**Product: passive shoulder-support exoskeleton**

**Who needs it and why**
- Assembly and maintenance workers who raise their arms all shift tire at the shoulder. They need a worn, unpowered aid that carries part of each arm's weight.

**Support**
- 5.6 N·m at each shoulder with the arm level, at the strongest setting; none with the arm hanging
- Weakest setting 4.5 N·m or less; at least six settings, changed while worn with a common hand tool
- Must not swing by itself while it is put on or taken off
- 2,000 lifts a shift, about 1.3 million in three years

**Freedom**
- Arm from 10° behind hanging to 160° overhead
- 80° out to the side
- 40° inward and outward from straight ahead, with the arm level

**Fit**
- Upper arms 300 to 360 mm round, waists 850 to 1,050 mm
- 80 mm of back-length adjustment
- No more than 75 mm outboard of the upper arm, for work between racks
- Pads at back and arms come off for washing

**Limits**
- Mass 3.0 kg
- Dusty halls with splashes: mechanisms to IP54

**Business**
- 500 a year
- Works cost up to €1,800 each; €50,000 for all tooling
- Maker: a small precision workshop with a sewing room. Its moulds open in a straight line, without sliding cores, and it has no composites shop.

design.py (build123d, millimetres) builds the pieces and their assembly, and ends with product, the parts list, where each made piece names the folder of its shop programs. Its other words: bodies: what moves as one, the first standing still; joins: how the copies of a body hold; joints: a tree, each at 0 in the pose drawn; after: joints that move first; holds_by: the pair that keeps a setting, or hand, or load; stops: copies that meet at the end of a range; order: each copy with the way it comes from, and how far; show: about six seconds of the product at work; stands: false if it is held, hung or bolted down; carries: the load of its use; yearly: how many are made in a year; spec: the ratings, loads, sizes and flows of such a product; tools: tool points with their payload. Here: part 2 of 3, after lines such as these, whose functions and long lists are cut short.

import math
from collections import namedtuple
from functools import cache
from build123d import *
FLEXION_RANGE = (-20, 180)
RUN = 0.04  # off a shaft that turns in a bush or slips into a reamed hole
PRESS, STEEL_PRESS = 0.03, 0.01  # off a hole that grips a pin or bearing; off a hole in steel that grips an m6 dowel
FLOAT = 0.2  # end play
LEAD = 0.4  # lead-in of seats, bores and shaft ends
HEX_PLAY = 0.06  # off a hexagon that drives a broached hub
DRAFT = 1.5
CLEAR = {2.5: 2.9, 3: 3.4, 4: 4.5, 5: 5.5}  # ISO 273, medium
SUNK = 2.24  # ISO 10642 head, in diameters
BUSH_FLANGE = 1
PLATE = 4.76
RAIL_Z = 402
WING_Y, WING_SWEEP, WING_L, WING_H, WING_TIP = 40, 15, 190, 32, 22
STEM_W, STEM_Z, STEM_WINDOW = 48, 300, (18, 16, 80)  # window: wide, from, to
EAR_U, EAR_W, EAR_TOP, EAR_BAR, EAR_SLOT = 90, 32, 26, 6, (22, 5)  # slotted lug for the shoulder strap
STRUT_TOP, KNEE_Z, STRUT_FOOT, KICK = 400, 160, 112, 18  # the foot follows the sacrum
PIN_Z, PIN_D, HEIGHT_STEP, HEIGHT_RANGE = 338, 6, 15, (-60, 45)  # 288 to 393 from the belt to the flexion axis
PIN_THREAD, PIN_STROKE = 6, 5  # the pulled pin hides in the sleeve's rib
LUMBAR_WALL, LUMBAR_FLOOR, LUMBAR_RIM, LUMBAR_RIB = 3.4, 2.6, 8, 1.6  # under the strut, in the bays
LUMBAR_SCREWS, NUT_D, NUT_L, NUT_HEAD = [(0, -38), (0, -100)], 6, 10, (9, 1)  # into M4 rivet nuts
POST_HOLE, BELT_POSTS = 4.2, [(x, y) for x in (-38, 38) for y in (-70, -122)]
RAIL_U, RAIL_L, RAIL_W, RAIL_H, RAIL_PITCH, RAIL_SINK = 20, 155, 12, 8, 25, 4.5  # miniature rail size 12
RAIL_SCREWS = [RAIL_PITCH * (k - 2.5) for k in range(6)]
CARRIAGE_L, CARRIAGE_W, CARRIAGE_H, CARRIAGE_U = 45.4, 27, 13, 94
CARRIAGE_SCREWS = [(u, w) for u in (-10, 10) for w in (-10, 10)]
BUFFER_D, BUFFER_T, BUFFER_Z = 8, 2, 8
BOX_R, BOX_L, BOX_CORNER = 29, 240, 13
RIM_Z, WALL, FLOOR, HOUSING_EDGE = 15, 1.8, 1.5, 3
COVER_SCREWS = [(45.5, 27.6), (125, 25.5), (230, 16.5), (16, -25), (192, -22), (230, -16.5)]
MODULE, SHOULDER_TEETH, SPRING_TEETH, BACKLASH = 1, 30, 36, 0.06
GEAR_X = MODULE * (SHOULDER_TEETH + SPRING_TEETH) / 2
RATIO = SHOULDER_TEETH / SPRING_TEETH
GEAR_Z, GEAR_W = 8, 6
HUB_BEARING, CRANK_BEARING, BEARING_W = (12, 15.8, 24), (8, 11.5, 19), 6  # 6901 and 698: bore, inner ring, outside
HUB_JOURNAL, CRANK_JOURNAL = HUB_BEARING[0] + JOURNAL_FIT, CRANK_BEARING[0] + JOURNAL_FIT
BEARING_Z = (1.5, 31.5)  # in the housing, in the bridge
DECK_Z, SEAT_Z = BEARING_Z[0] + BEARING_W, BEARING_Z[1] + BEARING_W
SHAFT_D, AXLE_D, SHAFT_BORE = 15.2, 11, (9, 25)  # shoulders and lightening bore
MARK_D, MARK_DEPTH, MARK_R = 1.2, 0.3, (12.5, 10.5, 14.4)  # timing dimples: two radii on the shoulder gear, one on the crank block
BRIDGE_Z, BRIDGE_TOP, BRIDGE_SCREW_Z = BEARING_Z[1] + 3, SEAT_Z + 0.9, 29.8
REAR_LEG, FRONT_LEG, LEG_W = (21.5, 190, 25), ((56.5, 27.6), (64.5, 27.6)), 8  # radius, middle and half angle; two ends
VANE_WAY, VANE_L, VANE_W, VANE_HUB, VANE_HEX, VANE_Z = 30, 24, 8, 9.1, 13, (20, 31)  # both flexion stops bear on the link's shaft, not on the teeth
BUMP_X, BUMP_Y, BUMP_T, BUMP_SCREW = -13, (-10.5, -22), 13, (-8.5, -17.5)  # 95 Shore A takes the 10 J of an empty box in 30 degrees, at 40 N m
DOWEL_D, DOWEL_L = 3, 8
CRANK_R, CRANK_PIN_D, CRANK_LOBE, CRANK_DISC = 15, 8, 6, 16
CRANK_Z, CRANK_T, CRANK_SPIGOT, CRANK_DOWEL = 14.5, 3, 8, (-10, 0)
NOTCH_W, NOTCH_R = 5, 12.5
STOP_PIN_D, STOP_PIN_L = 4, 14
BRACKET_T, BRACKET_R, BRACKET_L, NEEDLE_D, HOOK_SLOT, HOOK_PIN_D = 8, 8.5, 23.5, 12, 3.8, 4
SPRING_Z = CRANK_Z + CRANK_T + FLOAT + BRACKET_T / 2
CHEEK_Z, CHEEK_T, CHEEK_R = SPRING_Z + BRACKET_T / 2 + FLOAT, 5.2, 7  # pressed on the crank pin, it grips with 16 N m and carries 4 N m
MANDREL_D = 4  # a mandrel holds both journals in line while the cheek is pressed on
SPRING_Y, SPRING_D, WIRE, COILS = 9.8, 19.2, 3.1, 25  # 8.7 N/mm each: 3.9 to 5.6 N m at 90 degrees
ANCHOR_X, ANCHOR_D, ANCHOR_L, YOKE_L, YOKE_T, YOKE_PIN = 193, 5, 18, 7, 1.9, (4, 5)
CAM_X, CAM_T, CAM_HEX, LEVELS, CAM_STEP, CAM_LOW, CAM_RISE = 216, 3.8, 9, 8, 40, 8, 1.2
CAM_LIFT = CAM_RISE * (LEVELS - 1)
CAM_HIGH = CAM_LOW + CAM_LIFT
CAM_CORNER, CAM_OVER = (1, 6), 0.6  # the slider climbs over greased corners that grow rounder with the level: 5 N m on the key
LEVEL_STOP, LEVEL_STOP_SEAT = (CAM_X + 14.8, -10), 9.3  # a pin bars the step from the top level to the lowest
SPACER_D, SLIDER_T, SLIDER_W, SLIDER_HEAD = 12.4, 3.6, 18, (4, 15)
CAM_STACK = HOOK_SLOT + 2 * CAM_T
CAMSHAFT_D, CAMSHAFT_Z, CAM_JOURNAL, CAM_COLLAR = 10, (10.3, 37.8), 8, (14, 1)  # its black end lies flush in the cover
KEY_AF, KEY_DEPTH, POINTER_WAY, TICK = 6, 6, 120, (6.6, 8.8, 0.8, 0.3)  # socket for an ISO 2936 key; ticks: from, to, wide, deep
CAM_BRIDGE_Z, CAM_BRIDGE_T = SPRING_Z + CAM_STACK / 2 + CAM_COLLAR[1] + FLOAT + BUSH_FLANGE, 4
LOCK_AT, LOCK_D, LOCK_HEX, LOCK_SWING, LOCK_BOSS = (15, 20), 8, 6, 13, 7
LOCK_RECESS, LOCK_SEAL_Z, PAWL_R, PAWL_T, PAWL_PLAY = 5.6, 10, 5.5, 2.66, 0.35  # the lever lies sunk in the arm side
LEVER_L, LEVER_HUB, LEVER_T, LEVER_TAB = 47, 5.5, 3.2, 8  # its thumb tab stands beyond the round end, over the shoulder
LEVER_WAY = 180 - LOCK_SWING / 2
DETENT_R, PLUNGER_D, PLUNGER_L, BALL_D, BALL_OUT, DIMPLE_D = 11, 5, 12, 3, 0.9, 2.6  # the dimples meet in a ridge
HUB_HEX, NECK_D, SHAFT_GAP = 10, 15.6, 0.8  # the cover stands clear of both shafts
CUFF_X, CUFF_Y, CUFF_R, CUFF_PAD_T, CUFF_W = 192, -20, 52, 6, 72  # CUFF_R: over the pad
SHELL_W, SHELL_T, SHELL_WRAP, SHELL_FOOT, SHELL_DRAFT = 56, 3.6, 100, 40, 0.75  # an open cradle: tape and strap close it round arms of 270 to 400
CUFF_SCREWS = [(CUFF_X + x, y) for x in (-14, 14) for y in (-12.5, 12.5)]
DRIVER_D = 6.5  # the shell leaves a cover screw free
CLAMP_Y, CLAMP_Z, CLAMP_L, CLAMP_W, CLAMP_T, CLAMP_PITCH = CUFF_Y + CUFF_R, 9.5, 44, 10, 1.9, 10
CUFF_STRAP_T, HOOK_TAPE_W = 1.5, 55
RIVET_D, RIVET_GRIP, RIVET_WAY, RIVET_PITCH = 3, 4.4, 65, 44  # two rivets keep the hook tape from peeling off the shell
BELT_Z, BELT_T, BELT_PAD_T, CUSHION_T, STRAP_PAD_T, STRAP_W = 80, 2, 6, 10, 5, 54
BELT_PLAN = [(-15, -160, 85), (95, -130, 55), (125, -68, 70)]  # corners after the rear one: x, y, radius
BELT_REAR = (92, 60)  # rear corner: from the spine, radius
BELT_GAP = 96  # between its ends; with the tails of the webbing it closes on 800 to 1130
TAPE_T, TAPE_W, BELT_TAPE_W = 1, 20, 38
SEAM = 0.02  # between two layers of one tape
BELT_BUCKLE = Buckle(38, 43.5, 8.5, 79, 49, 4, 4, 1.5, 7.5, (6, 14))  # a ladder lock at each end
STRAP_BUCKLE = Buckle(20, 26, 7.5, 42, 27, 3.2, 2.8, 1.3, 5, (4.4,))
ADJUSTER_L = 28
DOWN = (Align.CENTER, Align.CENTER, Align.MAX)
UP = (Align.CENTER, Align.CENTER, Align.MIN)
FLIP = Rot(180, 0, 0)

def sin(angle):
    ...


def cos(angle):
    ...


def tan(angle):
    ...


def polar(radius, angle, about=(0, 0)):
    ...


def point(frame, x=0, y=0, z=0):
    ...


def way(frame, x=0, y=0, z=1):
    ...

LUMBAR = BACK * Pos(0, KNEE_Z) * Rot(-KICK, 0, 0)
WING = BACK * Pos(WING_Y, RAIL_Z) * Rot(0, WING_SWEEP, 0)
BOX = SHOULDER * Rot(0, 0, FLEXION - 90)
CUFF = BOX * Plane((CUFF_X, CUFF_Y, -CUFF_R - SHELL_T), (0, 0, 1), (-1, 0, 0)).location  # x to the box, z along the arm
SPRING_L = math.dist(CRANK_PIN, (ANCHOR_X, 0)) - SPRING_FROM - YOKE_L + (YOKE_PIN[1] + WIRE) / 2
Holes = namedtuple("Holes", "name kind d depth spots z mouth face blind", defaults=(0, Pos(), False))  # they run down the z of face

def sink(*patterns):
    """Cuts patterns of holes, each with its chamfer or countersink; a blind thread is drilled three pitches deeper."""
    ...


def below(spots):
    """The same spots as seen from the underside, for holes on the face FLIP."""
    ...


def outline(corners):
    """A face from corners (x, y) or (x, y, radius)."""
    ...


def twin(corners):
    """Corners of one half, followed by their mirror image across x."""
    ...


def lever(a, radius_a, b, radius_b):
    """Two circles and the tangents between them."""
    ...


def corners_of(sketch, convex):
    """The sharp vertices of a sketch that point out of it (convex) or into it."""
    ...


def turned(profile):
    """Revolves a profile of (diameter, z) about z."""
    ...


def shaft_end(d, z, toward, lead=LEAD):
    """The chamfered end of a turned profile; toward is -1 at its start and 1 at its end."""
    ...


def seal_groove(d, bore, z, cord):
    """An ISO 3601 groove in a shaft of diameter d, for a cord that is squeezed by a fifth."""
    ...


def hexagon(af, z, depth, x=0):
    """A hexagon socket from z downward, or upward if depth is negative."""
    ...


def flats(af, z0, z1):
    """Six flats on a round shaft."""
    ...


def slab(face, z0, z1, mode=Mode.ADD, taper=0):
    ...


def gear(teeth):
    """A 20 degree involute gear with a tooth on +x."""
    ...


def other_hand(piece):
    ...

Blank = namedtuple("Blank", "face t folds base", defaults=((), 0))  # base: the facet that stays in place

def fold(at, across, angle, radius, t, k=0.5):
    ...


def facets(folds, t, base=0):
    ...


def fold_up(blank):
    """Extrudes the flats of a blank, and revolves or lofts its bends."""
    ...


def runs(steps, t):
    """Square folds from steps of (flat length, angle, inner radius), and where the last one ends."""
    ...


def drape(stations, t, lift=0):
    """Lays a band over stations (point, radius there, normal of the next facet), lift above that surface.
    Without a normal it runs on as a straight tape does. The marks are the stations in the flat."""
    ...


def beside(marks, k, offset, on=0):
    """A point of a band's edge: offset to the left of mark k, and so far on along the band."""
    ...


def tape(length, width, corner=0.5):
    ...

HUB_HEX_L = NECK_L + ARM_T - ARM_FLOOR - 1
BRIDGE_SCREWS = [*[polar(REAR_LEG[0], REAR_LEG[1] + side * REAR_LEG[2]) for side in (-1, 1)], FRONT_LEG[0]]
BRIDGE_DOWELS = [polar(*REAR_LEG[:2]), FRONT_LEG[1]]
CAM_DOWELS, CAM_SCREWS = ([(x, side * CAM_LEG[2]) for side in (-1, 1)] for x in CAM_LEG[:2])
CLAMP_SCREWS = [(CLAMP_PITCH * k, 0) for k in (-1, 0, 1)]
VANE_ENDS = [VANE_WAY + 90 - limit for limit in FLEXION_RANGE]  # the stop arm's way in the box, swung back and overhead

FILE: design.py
BRIDGE_HOLES = [
    *[Holes("bearing seat", "bore", size[2], BEARING_W, [(x, 0)], -BEARING_Z[1], size[2] + 2 * LEAD, FLIP, True) for x, size in ((0, HUB_BEARING), (GEAR_X, CRANK_BEARING))],
    Holes("dowels", "ream", DOWEL_D + 0.03, 4.5, below(BRIDGE_DOWELS), -RIM_Z, DOWEL_D + 0.6, FLIP, True),
    Holes("screws", "drill", CLEAR[3], BRIDGE_Z - RIM_Z, below(BRIDGE_SCREWS), -RIM_Z, face=FLIP),
    Holes("screw heads", "flat", 6, BRIDGE_Z - BRIDGE_SCREW_Z, BRIDGE_SCREWS, BRIDGE_Z, blind=True),
    Holes("buffer screw", "drill", CLEAR[3], BRIDGE_Z - BEARING_Z[1], [BUMP_SCREW], BRIDGE_Z),
]


def rear_leg():
    """A wall about the shaft: the stop arm bears on one end, the buffer on the other."""
    with BuildSketch() as leg:
        Circle(REAR_LEG[0] + LEG_W / 2)
        Circle(REAR_LEG[0] - LEG_W / 2, mode=Mode.SUBTRACT)
        split(bisect_by=Plane.YZ.offset(BUMP_X), keep=Keep.BOTTOM)
        split(bisect_by=Plane.XZ.rotated((0, 0, VANE_ENDS[0])).offset(-VANE_W / 2), keep=Keep.BOTTOM)
        fillet(leg.vertices(), 0.5)
    return leg.face()


@cache
def make_bearing_bridge_right():
    rear, front = rear_leg(), lever(FRONT_LEG[0], LEG_W / 2, FRONT_LEG[1], LEG_W / 2)
    rings = lever((0, 0), HUB_BEARING[2] / 2 + 3, (GEAR_X, 0), CRANK_BEARING[2] / 2 + 3)
    with BuildPart() as bridge:
        with BuildSketch() as plan:
            Circle(REAR_LEG[0] + LEG_W / 2)
            add(outline([(0, 0), *[polar(2 * BOX_R, angle) for angle in (VANE_ENDS[0], REAR_LEG[1], 258)]]), mode=Mode.INTERSECT)
            fillet(plan.vertices().sort_by(Axis.X)[:2], 3)
            add([front, rings])
            add([lever(spot, LEG_W / 2, (GEAR_X + 3, -1), 7) for spot in FRONT_LEG])
            fillet(corners_of(plan, False), 5)
        slab(plan.face(), BEARING_Z[1], BRIDGE_Z)
        slab(rings, BRIDGE_Z, BRIDGE_TOP)
        for leg in (rear, front):
            slab(leg, RIM_Z, BEARING_Z[1])
        for x, size in ((0, HUB_BEARING), (GEAR_X, CRANK_BEARING)):  # a lip holds each outer ring
            with Locations((x, 0, BRIDGE_TOP)):
                Cylinder(size[2] / 2 - 2, BEARING_W, align=DOWN, mode=Mode.SUBTRACT)
        sink(*BRIDGE_HOLES)
    return bridge.part


def make_bearing_bridge_left():
    return other_hand(make_bearing_bridge_right())


VANE_T = VANE_Z[1] - VANE_Z[0]
VANE_BORE = VANE_HEX - HEX_PLAY - PRESS
STOP_ARM_HOLES = [
    Holes("pilot of the broach", "drill", VANE_HEX - 0.2, VANE_T, [(0, 0)], VANE_T / 2, VANE_HEX + 2 * LEAD),
    Holes("lead-in", "spot", VANE_HEX - 0.2, VANE_T, [(0, 0)], VANE_T / 2, VANE_HEX + 2 * LEAD, FLIP),
]


def make_stop_arm():
    with BuildPart() as arm:
        with BuildSketch() as plan:
            Circle(VANE_HUB)
            with Locations(polar(VANE_L / 2, VANE_WAY)):
                RectangleRounded(VANE_L, VANE_W, 1.5, VANE_WAY)
            fillet(corners_of(plan, False), 3.3)
        extrude(amount=VANE_T / 2, both=True)
        sink(*STOP_ARM_HOLES)
        hexagon(VANE_BORE, VANE_T / 2, VANE_T)
    return arm.part


def make_flexion_buffer():
    """Its slanted face meets the stop arm as the box comes overhead."""
    face = [((y * cos(VANE_ENDS[1]) + VANE_W / 2) / sin(VANE_ENDS[1]), y, 1.5) for y in BUMP_Y]
    with BuildPart() as buffer:
        with BuildSketch():
            add(outline([*face, *[(BUMP_X, y, 1) for y in BUMP_Y[::-1]]]))
            with Locations(BUMP_SCREW):
                Circle(1.05, mode=Mode.SUBTRACT)  # pilot of the tapping screw
            with Locations((BUMP_SCREW[0] + 7.5, BUMP_SCREW[1])):
                Circle(1.25, mode=Mode.SUBTRACT)  # a core gives it room to bulge
        extrude(amount=BUMP_T / 2, both=True, taper=0.6)
    return buffer.part


# ---- Torque box: gears and crankshaft
JOURNAL_Z = (BEARING_Z[0] + FLOAT, DECK_Z + FLOAT)  # end and shoulder of both shafts in the housing
RING_Z = (JOURNAL_Z[1] - BEARING_W, BEARING_Z[1])  # each bearing is pressed home on a shoulder; the end play lies in the housing's seats
SHAFT_TOP = SEAT_Z + HUB_HEX_L - 0.5
SHOULDER_TIP, SPRING_TIP = MODULE * (SHOULDER_TEETH + 2), MODULE * (SPRING_TEETH + 2)
SHOULDER_GEAR = [
    *shaft_end(HUB_JOURNAL, JOURNAL_Z[0], -1), (HUB_JOURNAL, JOURNAL_Z[1]), (SHAFT_D, JOURNAL_Z[1]), (SHAFT_D + 2, GEAR_Z),
    (SHOULDER_TIP, GEAR_Z), (SHOULDER_TIP, GEAR_Z + GEAR_W), (SHAFT_D + 2, GEAR_Z + GEAR_W), (SHAFT_D, GEAR_Z + GEAR_W + 1), (SHAFT_D, BEARING_Z[1]),
    (HUB_JOURNAL, BEARING_Z[1]), (HUB_JOURNAL, SEAT_Z - FLOAT - LEAD), (11.2, SEAT_Z - FLOAT), *shaft_end(11.2, SHAFT_TOP, 1),
]
TIMING = 180 / RATIO - 90  # with the springs slack, the crank block's dimple meets one dimple in a right box and two in a left
SHOULDER_GEAR_HOLES = [
    Holes("centre screw", "tap", 4, 8, [(0, 0)], SHAFT_TOP, blind=True),
    Holes("lightening bore", "drill", *SHAFT_BORE, [(0, 0)], -JOURNAL_Z[0], face=FLIP, blind=True),
    Holes("timing dimples", "drill", MARK_D, MARK_DEPTH, [polar(MARK_R[0], TIMING), *[polar(r, -TIMING) for r in MARK_R[:2]]], GEAR_Z + GEAR_W, blind=True),
]


def teeth(count):
    with BuildSketch(Plane.XY.offset(GEAR_Z)) as gaps:
        Circle(MODULE * count)
        add(gear(count), mode=Mode.SUBTRACT)
    extrude(gaps.sketch, amount=GEAR_W, mode=Mode.SUBTRACT)


def make_shoulder_gear():
    with BuildPart() as wheel:
        turned(SHOULDER_GEAR)
        teeth(SHOULDER_TEETH)
        flats(VANE_HEX, VANE_Z[0], BEARING_Z[1])
        flats(HUB_HEX, SEAT_Z - FLOAT, SHAFT_TOP)
        sink(*SHOULDER_GEAR_HOLES)
    return wheel.part


CRANK_TOP = CRANK_Z + CRANK_T
CRANK_SCREWS = [polar(10, side * 52) for side in (-1, 1)]
SPRING_GEAR = [
    *shaft_end(CRANK_JOURNAL, JOURNAL_Z[0], -1), (CRANK_JOURNAL, JOURNAL_Z[1]), (AXLE_D, JOURNAL_Z[1]), (AXLE_D + 2, GEAR_Z),
    (SPRING_TIP, GEAR_Z), (SPRING_TIP, GEAR_Z + GEAR_W), (2 * NOTCH_R, GEAR_Z + GEAR_W), (2 * NOTCH_R, CRANK_Z),  # clear of the pawl's tooth
    (CRANK_SPIGOT - RUN / 2, CRANK_Z), *shaft_end(CRANK_SPIGOT - RUN / 2, CRANK_TOP - FLOAT, 1),
]
SPRING_GEAR_HOLES = [
    Holes("crank screws", "tap", 4, CRANK_Z - GEAR_Z, CRANK_SCREWS, CRANK_Z),
    Holes("dowel", "ream", STOP_PIN_D - STEEL_PRESS, CRANK_Z - GEAR_Z, [CRANK_DOWEL], CRANK_Z, STOP_PIN_D + 0.6),
    Holes("lightening holes", "drill", 7, CRANK_Z - GEAR_Z, [polar(10, side * 122) for side in (-1, 1)], CRANK_Z),
    Holes("mandrel bore", "ream", MANDREL_D, CRANK_TOP - FLOAT - JOURNAL_Z[0], [(0, 0)], CRANK_TOP - FLOAT),
]


def make_spring_gear():
    with BuildPart() as wheel:
        turned(SPRING_GEAR)
        teeth(SPRING_TEETH)
        sink(*SPRING_GEAR_HOLES)
    return wheel.part


CHEEK_TOP = CHEEK_Z + CHEEK_T
CRANK_BLOCK_HOLES = [
    Holes("spigot bore", "ream", CRANK_SPIGOT, CRANK_T, [(0, 0)], CRANK_TOP),
    Holes("dowel", "drill", STOP_PIN_D + 0.1, CRANK_T, [CRANK_DOWEL], CRANK_TOP),
    Holes("timing dimple", "drill", MARK_D, MARK_DEPTH, [(-MARK_R[2], 0)], CRANK_TOP, blind=True),
    Holes("screws", "drill", CLEAR[4], CRANK_T, CRANK_SCREWS, CRANK_TOP, 4 * SUNK + FLOAT),
    Holes("spigot lead-in", "spot", CRANK_SPIGOT, CRANK_T, [(0, 0)], -CRANK_Z, CRANK_SPIGOT + 2 * LEAD, FLIP),
]


def make_crank_block():
    with BuildPart() as block:
        with BuildSketch(Plane.XY.offset(CRANK_Z)):
            add(lever((0, 0), CRANK_DISC, (CRANK_R, 0), CRANK_LOBE))
            with PolarLocations(NOTCH_R + 5, 2, 90):  # a lock notch for each hand
                RectangleRounded(10, NOTCH_W, 1.7, mode=Mode.SUBTRACT)
        extrude(amount=CRANK_T)
        with Locations((CRANK_R, 0, CRANK_TOP)):
            Cylinder(CRANK_PIN_D / 2, CHEEK_TOP - CRANK_TOP, align=UP)  # the cheek is pressed flush with its end
        chamfer(block.edges().group_by(Axis.Z)[-1], LEAD)
        sink(*CRANK_BLOCK_HOLES)
    return block.part


CRANK_CHEEK_HOLES = [
    Holes("crank pin", "ream", CRANK_PIN_D - PRESS, CHEEK_T, [(CRANK_R, 0)], CHEEK_TOP),
    Holes("mandrel bore", "ream", MANDREL_D, SEAT_Z - CHEEK_Z, [(0, 0)], SEAT_Z),
]


def make_crank_cheek():
    with BuildPart() as cheek:
        slab(lever((0, 0), AXLE_D / 2 + 0.5, (CRANK_R, 0), CHEEK_R), CHEEK_Z, CHEEK_TOP)
        turned([(0, CHEEK_TOP), (AXLE_D, CHEEK_TOP), (AXLE_D, BEARING_Z[1]), (CRANK_JOURNAL, BEARING_Z[1]), *shaft_end(CRANK_JOURNAL, SEAT_Z, 1)])
        sink(*CRANK_CHEEK_HOLES)
    return cheek.part


# ---- Torque box: springs and selector
HOOK_PINS = [(BRACKET_L, side * SPRING_Y) for side in (-1, 1)]
UPPER_BRACKET_HOLES = [
    Holes("needle bearing", "ream", NEEDLE_D - PRESS, BRACKET_T, [(0, 0)], BRACKET_T / 2, NEEDLE_D + 0.6),
    Holes("hook pins", "ream", HOOK_PIN_D - PRESS, BRACKET_T, HOOK_PINS, BRACKET_T / 2),
    Holes("their way in", "ream", HOOK_PIN_D + 0.02, (BRACKET_T - HOOK_SLOT) / 2, HOOK_PINS, BRACKET_T / 2, HOOK_PIN_D + 0.6),  # only the cheek on the anvil grips
]
HOOK_SLOT_X = BRACKET_L - HOOK_PIN_D / 2 - WIRE - 1


def make_upper_bracket():
    with BuildPart() as bracket:
        with BuildSketch() as plan:
            add([lever((0, 0), BRACKET_R, (BRACKET_L, side * SPRING_Y), 4.5) for side in (-1, 1)])
            fillet(corners_of(plan, False), 3.5)
        extrude(amount=BRACKET_T / 2, both=True)
        with Locations((HOOK_SLOT_X, 0)):
            Box(BRACKET_L, 4 * SPRING_Y, HOOK_SLOT, align=(Align.MIN, Align.CENTER, Align.CENTER), mode=Mode.SUBTRACT)
        sink(*UPPER_BRACKET_HOLES)
    return bracket.part


def make_tension_spring():
    """The coils as a plain tube, with a hook at each end; the fitted length ends in the middle of their wire."""
    mean = (SPRING_D - WIRE) / 2
    with BuildPart() as spring:
        with BuildSketch(Plane.XY.offset(SPRING_L / 2)):
            Circle(SPRING_D / 2)
            Circle(SPRING_D / 2 - WIRE, mode=Mode.SUBTRACT)
        extrude(amount=SPRING_L / 2 - 2 * mean + WIRE / 2, both=True)
        with BuildLine(Plane.XZ) as loop:
            CenterArc((0, mean), mean, 180, 180)
            CenterArc((0, SPRING_L - mean), mean, 0, 180)
            for x in (-mean, mean):
                Line((x, mean), (x, 2 * mean))
                Line((x, SPRING_L - mean), (x, SPRING_L - 2 * mean))
        for hook in Wire.combine(loop.line.edges()):
            with BuildSketch(Plane(hook @ 0, z_dir=hook % 0)) as wire:
                Circle(WIRE / 2 - 0.01)
            sweep(wire.sketch, hook)
        Cylinder(SPRING_D, SPRING_L, align=UP, mode=Mode.INTERSECT)
    return spring.part


LOWER_BRACKET_HOLES = [
    Holes("anchor pin", "drill", ANCHOR_D + 0.1, YOKE_T, [(0, 0)], YOKE_T),
    Holes("spring pins", "ream", YOKE_PIN[0], YOKE_T, [(-YOKE_L, side * SPRING_Y) for side in (-1, 1)], YOKE_T),
]


def blank_lower_bracket():
    with BuildSketch() as flat:
        add([lever((0, 0), 5, (-YOKE_L, side * SPRING_Y), 4.5) for side in (-1, 1)])
        add(lever((-YOKE_L, -SPRING_Y), 4.5, (-YOKE_L, SPRING_Y), 4.5))
    return Blank(flat.face(), YOKE_T)


def make_lower_bracket():
    with BuildPart() as plate:
        slab(blank_lower_bracket().face, 0, YOKE_T)
        sink(*LOWER_BRACKET_HOLES)
    return plate.part


E_GROOVE, E_D, E_T, E_SLOT = 3.2, 7, 0.6, 0.65  # DIN 6799
E_CLIP_Z = HOOK_SLOT / 2 + YOKE_T + FLOAT / 2
SPRING_PIN_END = [
    (YOKE_PIN[1], HOOK_SLOT / 2), (YOKE_PIN[0] - RUN, HOOK_SLOT / 2), (YOKE_PIN[0] - RUN, E_CLIP_Z), (E_GROOVE, E_CLIP_Z),
    (E_GROOVE, E_CLIP_Z + E_SLOT), (YOKE_PIN[0] - RUN, E_CLIP_Z + E_SLOT), *shaft_end(YOKE_PIN[0] - RUN, E_CLIP_Z + 1.9, 1),
]
SPRING_PIN = [(d, -z) for d, z in SPRING_PIN_END[::-1]] + SPRING_PIN_END


def make_bracket_pin():
    with BuildPart() as pin:
        turned(SPRING_PIN)
    return pin.part


SLIDER_HOLES = [Holes("anchor pin", "ream", ANCHOR_D - STEEL_PRESS, SLIDER_T, [(0, 0)], SLIDER_T / 2, ANCHOR_D + 0.6)]
SLIDER_FACE = CAM_X - ANCHOR_X + CAM_HIGH


def make_preload_slider():
    shaft, slot = CAM_X - ANCHOR_X, (SPACER_D + FLOAT) / 2
    with BuildPart() as slider:
        with BuildSketch():
            add(lever((0, 0), 4.6, (shaft - CAM_OVER, 0), SLIDER_W / 2))
            add(outline(twin([(shaft - CAM_OVER, SLIDER_W / 2), (SLIDER_FACE + SLIDER_HEAD[0], SLIDER_W / 2, 2)])))
            add(lever((shaft - CAM_OVER, 0), slot, (shaft + CAM_LIFT + FLOAT, 0), slot), mode=Mode.SUBTRACT)
        extrude(amount=SLIDER_T / 2, both=True)
        head = outline(twin([(SLIDER_FACE, SLIDER_HEAD[1] / 2), (SLIDER_FACE + SLIDER_HEAD[0], SLIDER_HEAD[1] / 2, 2)]))
        slab(head, FLOAT - CAM_STACK / 2, CAM_STACK / 2 - FLOAT)
        sink(*SLIDER_HOLES)
    return slider.part


def cam_bore():
    return outline([(*polar(CAM_HEX / 2 / cos(30), 60 * k), 0.5) for k in range(6)])


def make_cam():
    """Eight flats, each a step nearer the axis; the springs press the slider on one of them."""
    lines = [(-CAM_STEP * k, CAM_HIGH - CAM_RISE * k) for k in range(LEVELS)]
    corners = [
        ((p * sin(b) - q * sin(a)) / sin(b - a), (q * cos(a) - p * cos(b)) / sin(b - a), min(CAM_CORNER[0] + min(p, q) - CAM_LOW, CAM_CORNER[1]))
        for (a, p), (b, q) in zip(lines, lines[1:] + lines[:1])
    ]
    with BuildPart() as cam:
        slab(outline(corners), -CAM_T / 2, CAM_T / 2)
        slab(cam_bore(), -CAM_T / 2, CAM_T / 2, Mode.SUBTRACT)
    return cam.part


def level_range():
    """The cams' turns at which the stop pin meets the second flat, and the corner behind the top flat."""
    pin, r, gap = Vector(LEVEL_STOP) - (CAM_X, 0), CAM_CORNER[0], 360 - CAM_STEP * (LEVELS - 1)
    corner = Vector(CAM_HIGH - r, (CAM_LOW - r - (CAM_HIGH - r) * cos(gap)) / sin(gap))
    on_flat = math.acos((CAM_HIGH - CAM_RISE + STOP_PIN_D / 2) / pin.length)
    on_corner = math.acos((corner.length**2 + pin.length**2 - (r + STOP_PIN_D / 2) ** 2) / (2 * corner.length * pin.length)) + math.atan2(corner.Y, corner.X)
    return [turn + math.degrees(math.atan2(pin.Y, pin.X) - apart) for turn, apart in ((CAM_STEP, on_flat), (360, on_corner))]


LEVEL_RANGE = level_range()
CAM_SEAT = (SPRING_Z - CAM_STACK / 2, SPRING_Z + CAM_STACK / 2)
CAM_HEX_D, CAM_BRIDGE_TOP = 10.2, CAM_BRIDGE_Z + CAM_BRIDGE_T
CAMSHAFT = [
    *shaft_end(CAM_JOURNAL - RUN, CAMSHAFT_Z[0], -1), (CAM_JOURNAL - RUN, CAM_SEAT[0]), (CAM_HEX - 0.3, CAM_SEAT[0]), (CAM_HEX_D, CAM_SEAT[0] + 0.7),
    (CAM_HEX_D, CAM_SEAT[1]), (CAM_COLLAR[0], CAM_SEAT[1]), (CAM_COLLAR[0], CAM_SEAT[1] + CAM_COLLAR[1]),
    (CAMSHAFT_D - RUN, CAM_SEAT[1] + CAM_COLLAR[1]), *shaft_end(CAMSHAFT_D - RUN, CAMSHAFT_Z[1], 1),
]
CAMSHAFT_HOLES = [Holes("socket pilot", "drill", KEY_AF + 0.1, KEY_DEPTH + 2, [(0, 0)], CAMSHAFT_Z[1], blind=True)]


def make_camshaft():
    with BuildPart() as shaft:
        turned(CAMSHAFT)
        flats(CAM_HEX, *CAM_SEAT)
        hexagon(KEY_AF + HEX_PLAY, CAMSHAFT_Z[1], KEY_DEPTH)
        sink(*CAMSHAFT_HOLES)
        with Locations((0, 0, CAMSHAFT_Z[1])):  # pointer
            Box(CAMSHAFT_D, *TICK[2:], align=(Align.MIN, Align.CENTER, Align.MAX), mode=Mode.SUBTRACT)
    return shaft.part


CAM_SPACER = [(0, 0), (SPACER_D, 0), (SPACER_D, HOOK_SLOT), (0, HOOK_SLOT)]
CAM_SPACER_HOLES = [Holes("bore", "drill", CAM_HEX_D + 0.1, HOOK_SLOT, [(0, 0)], HOOK_SLOT)]


def make_cam_spacer():
    with BuildPart() as spacer:
        turned(CAM_SPACER)
        sink(*CAM_SPACER_HOLES)
    return spacer.part


CAM_BRIDGE_HOLES = [
    Holes("bush seat", "ream", CAMSHAFT_D + 2, CAM_BRIDGE_T, [(CAM_X, 0)], -CAM_BRIDGE_Z, CAMSHAFT_D + 2 + 2 * LEAD, FLIP),
    Holes("dowels", "ream", DOWEL_D + 0.03, 4.5, CAM_DOWELS, -RIM_Z, DOWEL_D + 0.6, FLIP, True),
    Holes("screws", "drill", CLEAR[3], CAM_BRIDGE_TOP - RIM_Z, CAM_SCREWS, -RIM_Z, face=FLIP),
    Holes("screw heads", "flat", 6, CAM_BRIDGE_TOP - BRIDGE_SCREW_Z, CAM_SCREWS, CAM_BRIDGE_TOP, blind=True),
]


def make_cam_bridge():
    legs = [lever(dowel, LEG_W / 2, screw, LEG_W / 2) for dowel, screw in zip(CAM_DOWELS, CAM_SCREWS)]
    with BuildPart() as bridge:
        with BuildSketch() as plan:
            add(legs)
            add([lever(spot, LEG_W / 2, (CAM_X, 0), 9) for spot in CAM_DOWELS + CAM_SCREWS])
            fillet(corners_of(plan, False), 5)
        slab(plan.face(), CAM_BRIDGE_Z, CAM_BRIDGE_TOP)
        for leg in legs:
            slab(leg, RIM_Z, CAM_BRIDGE_Z)
        sink(*CAM_BRIDGE_HOLES)
    return bridge.part


# ---- Torque box: lock
def blank_lock_pawl():
    """Its tooth lies in the crank block's notch when the box is swung back and the lever is over."""
    shut = (Pos(*LOCK_AT) * Rot(0, 0, LEVER_WAY - LOCK_SWING / 2)).inverse() * Pos(GEAR_X, 0) * Rot(0, 0, FLEXION_RANGE[0] * RATIO)
    pivot, half, under = shut.inverse().position, NOTCH_W / 2 - PAWL_PLAY, CRANK_DISC + 0.3
    arm = [
        (pivot.X, pivot.Y + 4.5), (-9, under + 7.5, 20), (half, under + 7.2, 4), (half, NOTCH_R + 0.6, 1.2), (-half, NOTCH_R + 0.6, 1.2),
        (-half, under + 1, 1.7), (-8, under + 0.6, 8), (pivot.X, pivot.Y - 4.5),
    ]
    with BuildSketch() as flat:
        Circle(PAWL_R)
        add(shut * outline(arm))
        fillet(corners_of(flat, False), 2)
    return Blank(flat.face(), PAWL_T)


def make_lock_pawl():
    with BuildPart() as pawl:
        slab(blank_lock_pawl().face, 0, PAWL_T)
        hexagon(LOCK_HEX, PAWL_T, PAWL_T)
    return pawl.part


LEVER_Z, PAWL_TOP, LOCK_HEX_D = LOCK_RECESS - FLOAT, CRANK_Z + PAWL_T, 6.8
LOCK_ENDS = (LEVER_Z - LEVER_T + 0.1, PAWL_TOP - 0.1)
LOCK_SHAFT = [
    *shaft_end(LOCK_HEX_D, LOCK_ENDS[0], -1), (LOCK_HEX_D, LEVER_Z), (LOCK_D - RUN, LEVER_Z), *seal_groove(LOCK_D - RUN, LOCK_D, LOCK_SEAL_Z, 1),
    (LOCK_D - RUN, CRANK_Z), (LOCK_HEX_D, CRANK_Z), *shaft_end(LOCK_HEX_D, LOCK_ENDS[1], 1),
]
LOCK_SHAFT_HOLES = [
    Holes("pawl screw", "tap", 3, 5.3, [(0, 0)], LOCK_ENDS[1], blind=True),
    Holes("lever screw", "tap", 3, 5.3, [(0, 0)], -LOCK_ENDS[0], face=FLIP, blind=True),
]


def make_lock_shaft():
    with BuildPart() as shaft:
        turned(LOCK_SHAFT)
        flats(LOCK_HEX, LOCK_ENDS[0], LEVER_Z)
        flats(LOCK_HEX, CRANK_Z, LOCK_ENDS[1])
        sink(*LOCK_SHAFT_HOLES)
    return shaft.part


def lever_dimples():
    with BuildPart() as dimples:
        with Locations(*[polar(DETENT_R, side * LOCK_SWING / 2) for side in (-1, 1)]):  # open and shut
            Cone(DIMPLE_D / 2, 0.3, DIMPLE_D / 2 - 0.3, align=UP)
    return dimples.part


def make_lock_lever():
    with BuildPart() as grip:
        slab(lever((0, 0), LEVER_HUB, (LEVER_L - LEVER_HUB, 0), LEVER_HUB), 0, LEVER_T, taper=DRAFT)
        fillet(grip.edges().group_by(Axis.Z)[-1], 1)
        slab(lever((LEVER_L - 7.5, 0), 1.5, (LEVER_L - 3, 0), 1.5), 0, -LEVER_TAB, taper=DRAFT)  # thumb tab
        fillet([*grip.faces().filter_by(Plane.XY).sort_by(Axis.Z)[1].inner_wires()[0].edges(), *grip.edges().group_by(Axis.Z)[0]], 0.8)
        with BuildSketch():
            RegularPolygon(LOCK_HEX / 2, 6, major_radius=False)
        extrude(amount=LEVER_T, taper=-0.6, mode=Mode.SUBTRACT)
        add(lever_dimples(), mode=Mode.SUBTRACT)
    return grip.part


# ---- Cuff
SHELL_FACE = CUFF.inverse() * BOX * FLIP
RIVET_FACE = Rot(0, 0, -RIVET_WAY) * Plane.YZ.offset(CUFF_R + SHELL_T + TAPE_T).location
RIVET_HOLES = Holes("rivets", "drill", RIVET_D + 0.1, RIVET_GRIP, [(0, side * RIVET_PITCH / 2) for side in (-1, 1)], 0, face=RIVET_FACE)
CUFF_SHELL_HOLES = [
    Holes("screws", "drill", CLEAR[4], SHELL_T, below(CUFF_SCREWS), SHELL_T, 4 * SUNK, SHELL_FACE),
    Holes("way to the cover screw", "drill", DRIVER_D, SHELL_T + 1, below([COVER_SCREWS[4]]), SHELL_T + 0.5, face=SHELL_FACE),
    RIVET_HOLES,
]


def shell_section(thinner):
    """A J about the arm: the foot lies on the housing, the bow ends under the arm."""
    inner, outer, top = CUFF_R + thinner, CUFF_R + SHELL_T - thinner, SHELL_FOOT - thinner
    wrap = SHELL_WRAP - 12 * thinner
    with BuildSketch() as section:
        with BuildLine():
            CenterArc((0, 0), inner, -wrap, wrap)
            CenterArc((0, 0), outer, -wrap, wrap)
            Polyline((inner, 0), (inner, top), (outer, top), (outer, 0))
            ThreePointArc(polar(inner, -wrap), polar((inner + outer) / 2, -wrap - 1.2), polar(outer, -wrap))
        make_face()
    return section.face()


@cache
def cuff_moulding():
    with BuildPart() as shell:
        for side in (-1, 1):
            loft([shell_section(0), Pos(0, 0, side * SHELL_W / 2) * shell_section(SHELL_W / 2 * tan(SHELL_DRAFT))], ruled=True)
    return shell.part


def make_cuff_shell_right():
    with BuildPart() as shell:
        add(cuff_moulding())
        sink(*CUFF_SHELL_HOLES)
    return shell.part


def make_cuff_shell_left():
    return other_hand(make_cuff_shell_right())


def blank_strap_clamp():
    with BuildSketch() as flat:
        RectangleRounded(CLAMP_L, CLAMP_W, 3)
        with Locations(*CLAMP_SCREWS):
            Circle(CLEAR[3] / 2, mode=Mode.SUBTRACT)
    return Blank(flat.face(), CLAMP_T)


def make_strap_clamp():
    with BuildPart() as clamp:
        slab(blank_strap_clamp().face, 0, CLAMP_T)
    return clamp.part


# ---- Garment
def band(steps, last, t, width, corner=0.5):
    folds, end = runs(steps, t)
    return Blank(tape(end + last, width, corner), t, folds)


def punched(blank, spots, d):
    with BuildSketch() as flat:
        add(blank.face)
        with Locations(*spots):
            Circle(d / 2, mode=Mode.SUBTRACT)
    return blank._replace(face=flat.face())


def sewn(blank):
    with BuildPart() as piece:
        fold_up(blank)
    return piece.part


CUFF_PAD_LAP = 10  # each end runs out straight
CUFF_PAD_WRAP = 310
CUFF_PAD = CUFF * Rot(0, 0, 270 - CUFF_PAD_WRAP / 2) * Plane((CUFF_R, -CUFF_PAD_LAP, 0), (0, 1, 0), (-1, 0, 0)).location
CUFF_STRAP_END = 5.4
CUFF_STRAP = BOX * Plane((CUFF_X, CLAMP_Y, CLAMP_Z + CUFF_STRAP_END), (0, 0, -1), (0, 1, 0)).location
HOOK_WRAP = (15, 175)  # the hook tape runs on past the shell as a soft tongue
HOOK_TAPE = CUFF * Rot(0, 0, -HOOK_WRAP[1]) * Plane((CUFF_R + SHELL_T, -2, 0), (0, 1, 0), (1, 0, 0)).location


def blank_cuff_pad_right():
    return band([(CUFF_PAD_LAP, CUFF_PAD_WRAP, CUFF_R - CUFF_PAD_T)], CUFF_PAD_LAP, CUFF_PAD_T, CUFF_W, 9)


def make_cuff_pad_right():
    return sewn(blank_cuff_pad_right())


def make_cuff_pad_left():
    return other_hand(make_cuff_pad_right())


def blank_cuff_strap():
    """Loop cloth: over the arm, then on to the hook tape under the shell."""
    under = SHELL_T + TAPE_T
    first = CLAMP_Z + CUFF_STRAP_END + CUFF_R + SHELL_T + under + 2
    strap = band([(first, -90, CUFF_R - 2), (2, -135, CUFF_R + under)], 6, CUFF_STRAP_T, BELT_TAPE_W, 4)
    return punched(strap, [(CUFF_STRAP_END, x) for x, _ in CLAMP_SCREWS], CLEAR[3])


def make_cuff_strap():
    return sewn(blank_cuff_strap())


def blank_hook_tape():
    hooks = band([(2, HOOK_WRAP[0] - HOOK_WRAP[1], CUFF_R + SHELL_T)], 2, TAPE_T, HOOK_TAPE_W, 1.5)
    along = 2 + hooks.folds[0].length * (HOOK_WRAP[1] - RIVET_WAY) / (HOOK_WRAP[1] - HOOK_WRAP[0])
    return punched(hooks, [(along, y) for _, y in RIVET_HOLES.spots], RIVET_HOLES.d)


def make_hook_tape():
    with BuildPart() as hooks:
        fold_up(blank_hook_tape())
        sink(RIVET_HOLES._replace(face=HOOK_TAPE.inverse() * CUFF * RIVET_FACE))
    return hooks.part

def blank_frame_pad():
    setback = CUSHION_T * 3 * tan(WING_SWEEP / 2)
    corner = WING_Y - (PLATE + CUSHION_T) * tan(WING_SWEEP / 2)
    right = fold((corner - setback, RAIL_Z), (1, 0), -WING_SWEEP, CUSHION_T * 3, CUSHION_T)
    half = [(26, STEM_Z + 13, 16), (26, RAIL_Z - 48), (118, RAIL_Z - 48, 30), (118, RAIL_Z + 24, 22)]
    face = outline(half + [(-c[0], *c[1:]) for c in half[::-1]])
    return Blank(face, CUSHION_T, [right._replace(at=Vector(-right.at.X - right.length, RAIL_Z)), right], 1)


def make_frame_pad():
    return sewn(blank_frame_pad())


CUSHION_OUTLINE = [(-46, -146, 20), (46, -146, 20), (54, -50, 40), (32, 0, 18), (-32, 0, 18), (-54, -50, 40)]


def blank_lumbar_cushion():
    return Blank(outline(CUSHION_OUTLINE), CUSHION_T)


def make_lumbar_cushion():
    with BuildPart() as cushion:
        slab(blank_lumbar_cushion().face, 0, CUSHION_T)
    return cushion.part


# The belt's inner face, from the spine round the right hip to the front.
BELT_BACK = point(LUMBAR, 0, (BELT_Z - KNEE_Z + (LUMBAR_WALL + BELT_T) * sin(KICK)) / cos(KICK), -LUMBAR_WALL - BELT_T)
BELT_CORNERS = [(Vector(BELT_BACK.X, -BELT_REAR[0], BELT_Z), BELT_REAR[1]), *[(Vector(x, y, BELT_Z), r) for x, y, r in BELT_PLAN]]
BELT_FRONT = Vector(BELT_PLAN[-1][0], 0, BELT_Z)


def on_belt(facet, along, lift=0):
    """A frame on a facet of the belt: x forward along it, y up, z outward."""
    a, b = ([corner for corner, _ in BELT_CORNERS] + [BELT_FRONT])[facet : facet + 2]
    return Plane(a, b - a, (b - a).cross(Vector(0, 0, 1))).location * Pos(along, 0, lift)


def belt_stations(facet, along):
    start = on_belt(facet, along)
    return [(start.position, 0, way(start)), *[(*BELT_CORNERS[k], way(on_belt(k, 0))) for k in range(facet + 1, len(BELT_CORNERS))]]


def across(v):
    return Vector(v.X, -v.Y, v.Z)


@cache
def belt_drape():
    normals = [way(LUMBAR), *[way(on_belt(k, 0)) for k in range(len(BELT_CORNERS))]]
    left = [(across(at), radius, across(normals[k])) for k, (at, radius) in enumerate(BELT_CORNERS)]
    right = [(at, radius, normals[k + 1]) for k, (at, radius) in enumerate(BELT_CORNERS)]
    return drape([(BELT_FRONT + (0, BELT_GAP / 2, 0), 0, normals[-1]), *left[::-1], *right, (BELT_FRONT - (0, BELT_GAP / 2, 0), 0)], BELT_T)


def edged(marks, rows, ends):
    """A band between two splines through rows of (mark, on, to the left, to the right), with round corners at its ends."""
    with BuildSketch() as flat:
        with BuildLine():
            left = Spline(*[beside(marks, k, a, on) for k, on, a, _ in rows])
            right = Spline(*[beside(marks, k, -b, on) for k, on, _, b in rows])
            Line(left @ 0, right @ 0)
            Line(left @ 1, right @ 1)
        make_face()
        for end, radius in enumerate(ends):
            fillet([flat.vertices().sort_by_distance(edge @ end)[0] for edge in (left, right)], radius)
    return flat.face()


BELT_EDGES = [(42, 56), (40, 42), (38, 34), (35, 29), (34, 28)]  # above and below the webbing, at each corner and in front


def blank_waist_belt():
    rows = [(k, 0, *edge) for k, edge in enumerate(BELT_EDGES[::-1] + BELT_EDGES)]
    place, folds, marks = belt_drape()
    back = (place * facets(folds, BELT_T)[len(BELT_CORNERS)]).inverse() * LUMBAR
    return punched(Blank(edged(marks, rows, (12, 12)), BELT_T, folds), [tuple(point(back, *spot))[:2] for spot in BELT_POSTS], POST_HOLE)


def make_waist_belt():
    return sewn(blank_waist_belt())


HIP_PAD = drape([*belt_stations(0, 48), (on_belt(3, 18).position, 0)], BELT_PAD_T, -BELT_PAD_T)


def blank_hip_pad_right():
    """It follows the belt's edges, with a lobe that hangs over the front of the hip bone."""
    hip, end = HIP_PAD.marks[2].X, HIP_PAD.marks[-1].X
    corners = [(0, -46, 10), (hip - 22, -34, 14), (hip - 2, -59, 14), (end, -24, 12), (end, 32, 12), (hip, 37, 900), (0, 39, 10)]
    return Blank(outline(corners), BELT_PAD_T, HIP_PAD.folds)


@cache
def make_hip_pad_right():
    return sewn(blank_hip_pad_right())


def make_hip_pad_left():
    return other_hand(make_hip_pad_right())


def round_bar(end, size, back):
    """Stations of a tape that runs along x under a buckle's end at that frame, up through its slot and back on to itself."""
    x, top, bend = size.bar + TAPE_T, 0.7 * size.h + 2 * TAPE_T, 2 * TAPE_T
    steps = [(x, 0, bend), (x, top, bend), (-2, top, 4), (-11, 2 * TAPE_T + SEAM, 4), (-back, 2 * TAPE_T + SEAM, 0)]
    return [(point(end, along, 0, up), radius) for along, up, radius in steps]


def ladder_lock(end, size, rise):
    """Stations of a tape that comes up through the slot at rise, turns round the middle bar and is pinched under the end bar."""
    fall, over = size.bar + 2 * TAPE_T, size.h + 1.4 * TAPE_T
    return [(point(end, x, 0, z), radius) for x, z, radius in ((rise, 0, 2), (rise, over, 2), (fall, over, 2), (fall, 2 * TAPE_T + SEAM, 1))]


def taped(laid, width):
    return Blank(tape(laid.marks[-1].X, width), TAPE_T, laid.folds)


BUCKLE_END = on_belt(3, -BELT_PLAN[-1][1] - BELT_BUCKLE.length / 2, BELT_T)
WEBBING_START = 40
BELT_WEBBING = drape([*belt_stations(0, WEBBING_START), (BELT_FRONT, 0)], TAPE_T, BELT_T)
BELT_TAIL = 24  # the tail ends so far behind the corner of the hip


def blank_belt_webbing():
    """Its rear end is sewn to the belt. It runs through the buckle's ladder lock, and its loose tail back on itself, under tab and loop."""
    hip, front = BELT_WEBBING.folds[-2:]
    end, turn = Pos(BELT_WEBBING.marks[-1].X - BELT_BUCKLE.length / 2, 0), (front.at.X + front.length, 0, 2 * TAPE_T + SEAM)
    loop = drape([((0, 0, 0), 0, (0, 0, 1)), *ladder_lock(end, BELT_BUCKLE, BELT_BUCKLE.slots[1]), (turn, 0)], TAPE_T)
    straights = (loop.marks[-1].X, front.at.X - hip.at.X - hip.length)
    tail, length = runs([(flat, -bend.angle, bend.radius + TAPE_T + SEAM) for flat, bend in zip(straights, (front, hip))], TAPE_T)
    return Blank(tape(length + BELT_TAIL, BELT_TAPE_W), TAPE_T, BELT_WEBBING.folds + loop.folds + tail)


def make_belt_webbing():
    return sewn(blank_belt_webbing())


LOOP_W, LOOP_H, LOOP_RISE = 14, 58, 2 * TAPE_T + 0.2
BELT_KEEPER, BELT_TAB, BELT_PATCH = (1, 80), (2, 38.5), (0, 33)  # facet, along it
BELT_TAB_W, PATCH_H, PATCH_WRAP = 26, 74, 18
BELT_LOOP = drape([((0, -LOOP_H / 2, 0), 0, (0, 0, 1)), *[((0, y, z), 2) for y, z in ((-22.5, 0), (-19.5, LOOP_RISE), (19.5, LOOP_RISE), (22.5, 0), (LOOP_H / 2, 0))]], TAPE_T)


def blank_belt_loop():
    return taped(BELT_LOOP, LOOP_W)


def make_belt_loop():
    return sewn(blank_belt_loop())


def blank_belt_patch():
    """It covers the sewn ends of the webbing and the side strap, and is round toward the back."""
    corner = BELT_WEBBING.folds[0]
    folds, end = runs([(corner.at.X + WEBBING_START - BELT_PATCH[1], -PATCH_WRAP, corner.radius + TAPE_T)], TAPE_T)
    return Blank(outline(twin([(0, -PATCH_H / 2, 22), (end + 3, -PATCH_H / 2, 2)])), TAPE_T, folds)


def make_belt_patch():
    return sewn(blank_belt_patch())


def blank_belt_tab():
    """A wide keeper, round toward the back."""
    end, half = BELT_LOOP.marks[-1].X, BELT_TAB_W / 2
    return Blank(outline([(0, -half, 1), (end, -half, 1), (end, half, 16), (0, half, 16)]), TAPE_T, BELT_LOOP.folds)


def make_belt_tab():
    return sewn(blank_belt_tab())


# The side strap leaves the belt behind the hip, turns round the adjuster's middle bar, and is pinched under its end bar.
SIDE_STRAP_START, SIDE_STRAP_TURN, ADJUSTER_AT = (36, 33), (82, 73), (48, -129, 241)
TAIL_DROP, TAIL_TWIST, TAIL_END = 46, (15, -160, 148), (33, -180, 1)
SIDE_RUN = [(point(on_belt(0, 0, BELT_T), *SIDE_STRAP_START), 0, way(on_belt(0, 0))), (point(on_belt(0, 0, BELT_T), *SIDE_STRAP_TURN), 30)]
SIDE_STRAP = drape([*SIDE_RUN, (ADJUSTER_AT, 0)], TAPE_T)
SIDE_FACET, SIDE_END = SIDE_STRAP.place * facets(SIDE_STRAP.folds, TAPE_T)[-1], Pos(SIDE_STRAP.marks[-1].X, 0)
ADJUSTER = SIDE_FACET * SIDE_END


def blank_side_strap_right():
    top = point(SIDE_END, -TAIL_DROP, 0, 0.7 * STRAP_BUCKLE.h + 2 * TAPE_T)
    twist, end = (point(SIDE_FACET.inverse(), *at) for at in (TAIL_TWIST, TAIL_END))
    tail = drape([((0, 0, 0), 0, (0, 0, 1)), *ladder_lock(SIDE_END, STRAP_BUCKLE, ADJUSTER_L / 2), (top, 3), (twist, 4), (end, 0)], TAPE_T)
    return taped(tail._replace(folds=SIDE_STRAP.folds + tail.folds), TAPE_W)


@cache
def make_side_strap_right():
    return sewn(blank_side_strap_right())


def make_side_strap_left():
    return other_hand(make_side_strap_right())


# The shoulder strap hangs on a buckle, whose tape is looped through the T-frame's lug and bar-tacked to itself.
STRAP_RISE, STRAP_LEAD, TAB_L = 29, 22, 24
EAR = WING * Pos(EAR_U, EAR_TOP) * Rot(0, 0, 90)
STRAP_ROOT = EAR * Pos(STRAP_LEAD, 0) * Rot(0, 90 - STRAP_RISE, 0)
REAR_BUCKLE = STRAP_ROOT * Pos(22, 0)
EAR_LOOP = [(STRAP_LEAD - SEAM * tan(45 - STRAP_RISE / 2), -SEAM, 5 - SEAM), (7, -SEAM, 2), (0.5, -PLATE, 1), (-EAR_BAR - 1, -PLATE, 1), (-EAR_BAR - 1, 0, 1)]
ANCHOR_STRAP = drape([
    (point(STRAP_ROOT, 7.5, 0, -SEAM), 0, -way(STRAP_ROOT)), *[(point(EAR, x, 0, z), radius) for x, z, radius in EAR_LOOP],
    (STRAP_ROOT.position, 5), *round_bar(REAR_BUCKLE, STRAP_BUCKLE, 19)], TAPE_T)
BUCKLE_TAB = drape([((-TAB_L, 0, 0), 0, (0, 0, 1)), *round_bar(Pos(), STRAP_BUCKLE, TAB_L)], TAPE_T)
SHOULDER_RUN = [
    (point(STRAP_ROOT, 8), 0, way(STRAP_ROOT)),
    (point(STRAP_ROOT, 106), 48, (0.45, -0.2, 0.87)),
    ((96, -94, 454), 60, (0.96, -0.15, 0.24)),
    (point(ADJUSTER, 94), 30, way(ADJUSTER)),
    (point(ADJUSTER, -22), 0),
]
SHOULDER_STRAP, SHOULDER_PAD = drape(SHOULDER_RUN, TAPE_T, -TAPE_T), drape(SHOULDER_RUN, STRAP_PAD_T, -TAPE_T - STRAP_PAD_T)


def blank_anchor_strap():
    return taped(ANCHOR_STRAP, TAPE_W)


def make_anchor_strap():
    return sewn(blank_anchor_strap())


def blank_buckle_tab():
    return taped(BUCKLE_TAB, TAPE_W)


def make_buckle_tab():
    return sewn(blank_buckle_tab())


def shoulder_layer(laid, t, width):
    rows = [(k, 0, (width - less) / 2, (width - less) / 2) for k, less in enumerate((8, 0, 0, 6, 4))]
    return Blank(edged(laid.marks, rows, (10, 18)), t, laid.folds)


def blank_shoulder_strap_right():
    return shoulder_layer(SHOULDER_STRAP, TAPE_T, STRAP_W)


def blank_shoulder_pad_right():
    return shoulder_layer(SHOULDER_PAD, STRAP_PAD_T, STRAP_W - 3)


@cache
def make_shoulder_pad_right():
    return sewn(blank_shoulder_pad_right())


def make_shoulder_pad_left():
    return other_hand(make_shoulder_pad_right())


@cache
def make_shoulder_strap_right():
    return sewn(blank_shoulder_strap_right())


def make_shoulder_strap_left():
    return other_hand(make_shoulder_strap_right())


# ---- Bought parts
@cache
def make_screw(standard, d, length):
    key = {"ISO4762": {3: 2.5}, "ISO7380": {2.5: 1.5, 3: 2, 4: 2.5, 5: 3}, "ISO10642": {4: 2.5}}[standard][d]
    head = {
        "ISO4762": [(d, 0), (5.5, 0), (5.5, 0.9 * d), (5, d), (0, d)],
        "ISO7380": [(d, 0), (1.9 * d, 0), (1.9 * d, 0.08 * d), (0, 0.08 * d)],
        "ISO10642": [(d, d * (1 - SUNK) / 2), (SUNK * d, 0), (0, 0)],
    }[standard]
    with BuildPart() as screw:
        turned([(0, -length), (0.76 * d, -length), (d, 0.12 * d - length), *head])
        if standard == "ISO7380":
            with BuildSketch(Plane.XZ):
                with BuildLine():
                    dome = RadiusArc((0.39 * d, 0.55 * d), (0.95 * d, 0.08 * d), 1.1 * d)
                    Polyline(dome @ 0, (0, (dome @ 0).Y), (0, (dome @ 1).Y), dome @ 1)
                make_face()
            revolve(axis=Axis.Z)
        hexagon(key, screw.part.bounding_box().max.Z, 0.4 * d)
    return screw.part


@cache
def make_ring(bore, outside, width):
    """A washer, an insert or one ring of a ball bearing."""
    with BuildPart() as ring:
        turned([(bore, 0), (outside, 0), (outside, width), (bore, width)])
    return ring.part


@cache
def make_dowel(d, length):
    with BuildPart() as pin:
        turned([*shaft_end(d, 0, -1), *shaft_end(d, length, 1)])
    return pin.part


@cache
def make_bush(bore, length, flange):
    with BuildPart() as bush:
        end = BUSH_FLANGE - length
        turned([(bore, end), (bore + 1.1, end), (bore + 2, end + 0.8), (bore + 2, 0), (flange, 0), (flange, BUSH_FLANGE), (bore + 0.6, BUSH_FLANGE), (bore, 0.7)])
    return bush.part


@cache
def make_o_ring(bore, cord):
    with BuildPart() as ring:
        Torus((bore + cord) / 2, cord / 2)
    return ring.part


def make_tapping_screw():
    with BuildPart() as screw:
        turned([(0, -13), (0.6, -13), (2.9, -10.7), (2.9, 0), (5.5, 0), (5.5, 1.4), (3.6, 2.4), (0, 2.4)])
    return screw.part


def make_rivet():
    head, rise = 0.875 * RIVET_D, 0.6 * RIVET_D
    with BuildPart() as rivet:
        with BuildSketch(Plane.XZ):
            with BuildLine():
                ends = [TangentArc((0, z + up), (head, z), tangent=(1, 0)) for z, up in ((0, rise), (-RIVET_GRIP, -rise))]
                Polyline(ends[0] @ 1, (RIVET_D / 2, 0), (RIVET_D / 2, -RIVET_GRIP), ends[1] @ 1)
                Line(ends[0] @ 0, ends[1] @ 0)
            make_face()
        revolve(axis=Axis.Z)
    return rivet.part


def make_rivet_nut():
    with BuildPart() as nut:
        turned([(4, -NUT_L), (NUT_D - 0.8, -NUT_L), (NUT_D, 0.4 - NUT_L), (NUT_D, 0), (NUT_HEAD[0], 0), NUT_HEAD, (4.7, NUT_HEAD[1]), (4.7, -5.5), (4, -5.5)])
    return nut.part


def make_belt_post():
    with BuildPart() as nut:
        turned([(3, -4), (4, -4), (4, 0), (9, 0), (9, 0.5), (7, 1.2), (0, 1.2), (0, 0.2), (3, 0.2)])
        with Locations((0, 0, 1.2)):
            Box(10, 0.8, 1.2, mode=Mode.SUBTRACT)
    return nut.part


def make_e_clip(groove, outside, t):
    with BuildPart() as clip:
        with BuildSketch():
            Circle(outside / 2)
            Circle(groove / 2, mode=Mode.SUBTRACT)
            Rectangle(outside, 0.85 * groove, align=(Align.MIN, Align.CENTER), mode=Mode.SUBTRACT)
        extrude(amount=t)
    return clip.part


def make_buffer():
    with BuildPart() as buffer:
        Cone(BUFFER_D * 0.42, BUFFER_D / 2, BUFFER_T, align=DOWN)
    return buffer.part


def rail_section(play):
    side, waist = RAIL_W / 2 + play, RAIL_W / 2 - 1 + play
    return Plane.ZY * outline(twin([(-play, side), (3.6, side), (4.6, waist), (5.4, waist), (6.4, side), (7.6 + play, side), (RAIL_H + play, side - 0.4)]))


def make_rail():
    with BuildPart() as rail:
        extrude(rail_section(0), amount=RAIL_L / 2, both=True)
        with Locations(*[(u, 0, RAIL_H) for u in RAIL_SCREWS]):
            CounterBoreHole(1.75, 3, RAIL_SINK)
    return rail.part


def make_carriage():
    with BuildPart() as carriage:
        with Locations((0, 0, 3)):
            Box(32.4, CARRIAGE_W, CARRIAGE_H - 3, align=UP)
            Box(CARRIAGE_L, CARRIAGE_W - 0.8, CARRIAGE_H - 3.5, align=UP)  # end caps
        extrude(rail_section(0.05), amount=CARRIAGE_L, both=True, mode=Mode.SUBTRACT)
        sink(Holes("plate screws", "tap", 3, 3.5, CARRIAGE_SCREWS, CARRIAGE_H))
    return carriage.part


def make_height_pin_body():
    with BuildPart() as body:
        Cylinder(5, PIN_THREAD, align=DOWN)
        with BuildSketch():
            RegularPolygon(6, 6, major_radius=False)
        extrude(amount=3)
        Cylinder(PIN_D / 2 + 0.03, 20, mode=Mode.SUBTRACT)
    return body.part


def make_height_pin_knob():
    with BuildPart() as knob:
        turned([*shaft_end(PIN_D, -PIN_THREAD - PIN_STROKE, -1), (PIN_D, 3), (17, 3), (17, 7), (24, 9.5), (24, 14), (0, 14)])
        fillet(knob.edges().group_by(Axis.Z)[-1], 3)
    return knob.part


def make_detent_body():
    with BuildPart() as body:
        turned([*shaft_end(PLUNGER_D, -PLUNGER_L, -1), (PLUNGER_D, -0.4), (PLUNGER_D - 0.8, 0), (BALL_D + 0.05, 0), (BALL_D + 0.05, -7.5), (0, -7.5)])
        with Locations((0, 0, -PLUNGER_L)):
            Box(2 * PLUNGER_D, 0.8, 1.8, mode=Mode.SUBTRACT)
    return body.part


def make_detent_ball():
    with BuildPart() as ball:
        with Locations((0, 0, BALL_OUT - BALL_D / 2)):
            Sphere(BALL_D / 2)
    return ball.part


def make_needle_cup():
    with BuildPart() as cup:
        lip, inside = CRANK_PIN_D + 0.6, NEEDLE_D - 1
        turned([(lip, 0), (NEEDLE_D - 0.6, 0), (NEEDLE_D, 0.3), (NEEDLE_D, BRACKET_T - 0.3), (NEEDLE_D - 0.6, BRACKET_T), (lip, BRACKET_T), (lip, BRACKET_T - 0.5), (inside, BRACKET_T - 0.5), (inside, 0.5), (lip, 0.5)])
    return cup.part


def make_needles():
    with BuildPart() as needles:
        turned([(8.9, 0.6), (10.2, 0.6), (10.2, BRACKET_T - 0.6), (8.9, BRACKET_T - 0.6)])
        with Locations((0, 0, BRACKET_T / 2)):
            with PolarLocations(CRANK_PIN_D / 2 + 0.75, 15):
                Cylinder(0.74, 5.8)
    return needles.part


def buckle_body(size, length, slots):
    """A frame that thins toward both ends, with strap slots."""
    with BuildSketch() as plan:
        with Locations((length / 2, 0)):
            RectangleRounded(length, size.w, 0.1 * size.w)
        with Locations(*[(x, 0) for x in slots]):
            Rectangle(size.slot, size.strap + 1, mode=Mode.SUBTRACT)
    extrude(plan.sketch, amount=size.h)
    thick = [(0, 0.3), (size.bar, 0.3), (12, 0), (length - 12, 0), (length - size.bar, 0.3), (length, 0.3)]
    side = outline([(x, z * size.h) for x, z in thick] + [(x, (1 - z) * size.h) for x, z in thick[::-1]])
    extrude(Plane.XZ * side, amount=size.w, both=True, mode=Mode.INTERSECT)


def buckle_frame(size):
    buckle_body(size, size.length, [*size.slots, *[size.length - x for x in size.slots]])
    if len(size.slots) > 1:
        with Locations((0, 0), (size.length, 0)):  # the middle bars are raised
            Box(2 * size.slots[-1], size.strap + 1, 0.3 * size.h, align=UP, mode=Mode.SUBTRACT)


def make_buckle_socket(size):
    deep = size.socket - size.slots[-1] - 8
    with BuildPart() as socket:
        buckle_frame(size)
        split(bisect_by=Plane.YZ.offset(size.socket), keep=Keep.BOTTOM)
        with Locations((size.socket, 0, size.h / 2)):
            Box(2 * deep, 0.84 * size.w, size.h - 2 * size.wall, mode=Mode.SUBTRACT)
        with BuildSketch():  # bays where fingers reach the prongs
            with Locations(*[(size.socket - (deep + size.ring) / 2, side * size.w / 2) for side in (-1, 1)]):
                RectangleRounded(deep - size.ring, 0.36 * size.w, 2)
        extrude(amount=size.h, mode=Mode.SUBTRACT)
    return socket.part


def make_buckle_plug(size):
    prong, thick, catch, tip = 0.42 * size.w - 0.1, 0.09 * size.w, size.socket - size.ring - 0.05, size.slots[-1] + 9
    with BuildPart() as plug:
        buckle_frame(size)
        split(bisect_by=Plane.YZ.offset(size.socket + 0.05), keep=Keep.TOP)
        for side in (-1, 1):
            corners = [(size.socket + 1, prong - thick), (size.socket + 1, prong), (catch, prong), (catch, size.w / 2), (tip, prong - 1), (tip, prong - thick - 1)]
            slab(outline([(x, side * y) for x, y in corners]), size.wall + 0.1, size.h - size.wall - 0.1)
    return plug.part


def make_adjuster():
    end = STRAP_BUCKLE.bar + STRAP_BUCKLE.slot / 2
    with BuildPart() as adjuster:
        buckle_body(STRAP_BUCKLE, ADJUSTER_L, [end, ADJUSTER_L / 2, ADJUSTER_L - end])
        Box(ADJUSTER_L / 2, TAPE_W + 1, 0.3 * STRAP_BUCKLE.h, align=(Align.MIN, Align.CENTER, Align.MIN), mode=Mode.SUBTRACT)  # the middle bar is raised
    return adjuster.part


# ---- Placing
def left(place, flat=False):
    """The mirror image of a place, for a piece that is symmetric across its own XZ plane, or XY if flat."""
    return Plane(across(place.position), across(way(place, 1, 0, 0)), across(way(place)) * (-1 if flat else 1)).location


def both(piece, *places, flat=False):
    """Copies on the right side, then on the left."""
    return [place * piece for place in places] + [left(place, flat) * piece for place in places]
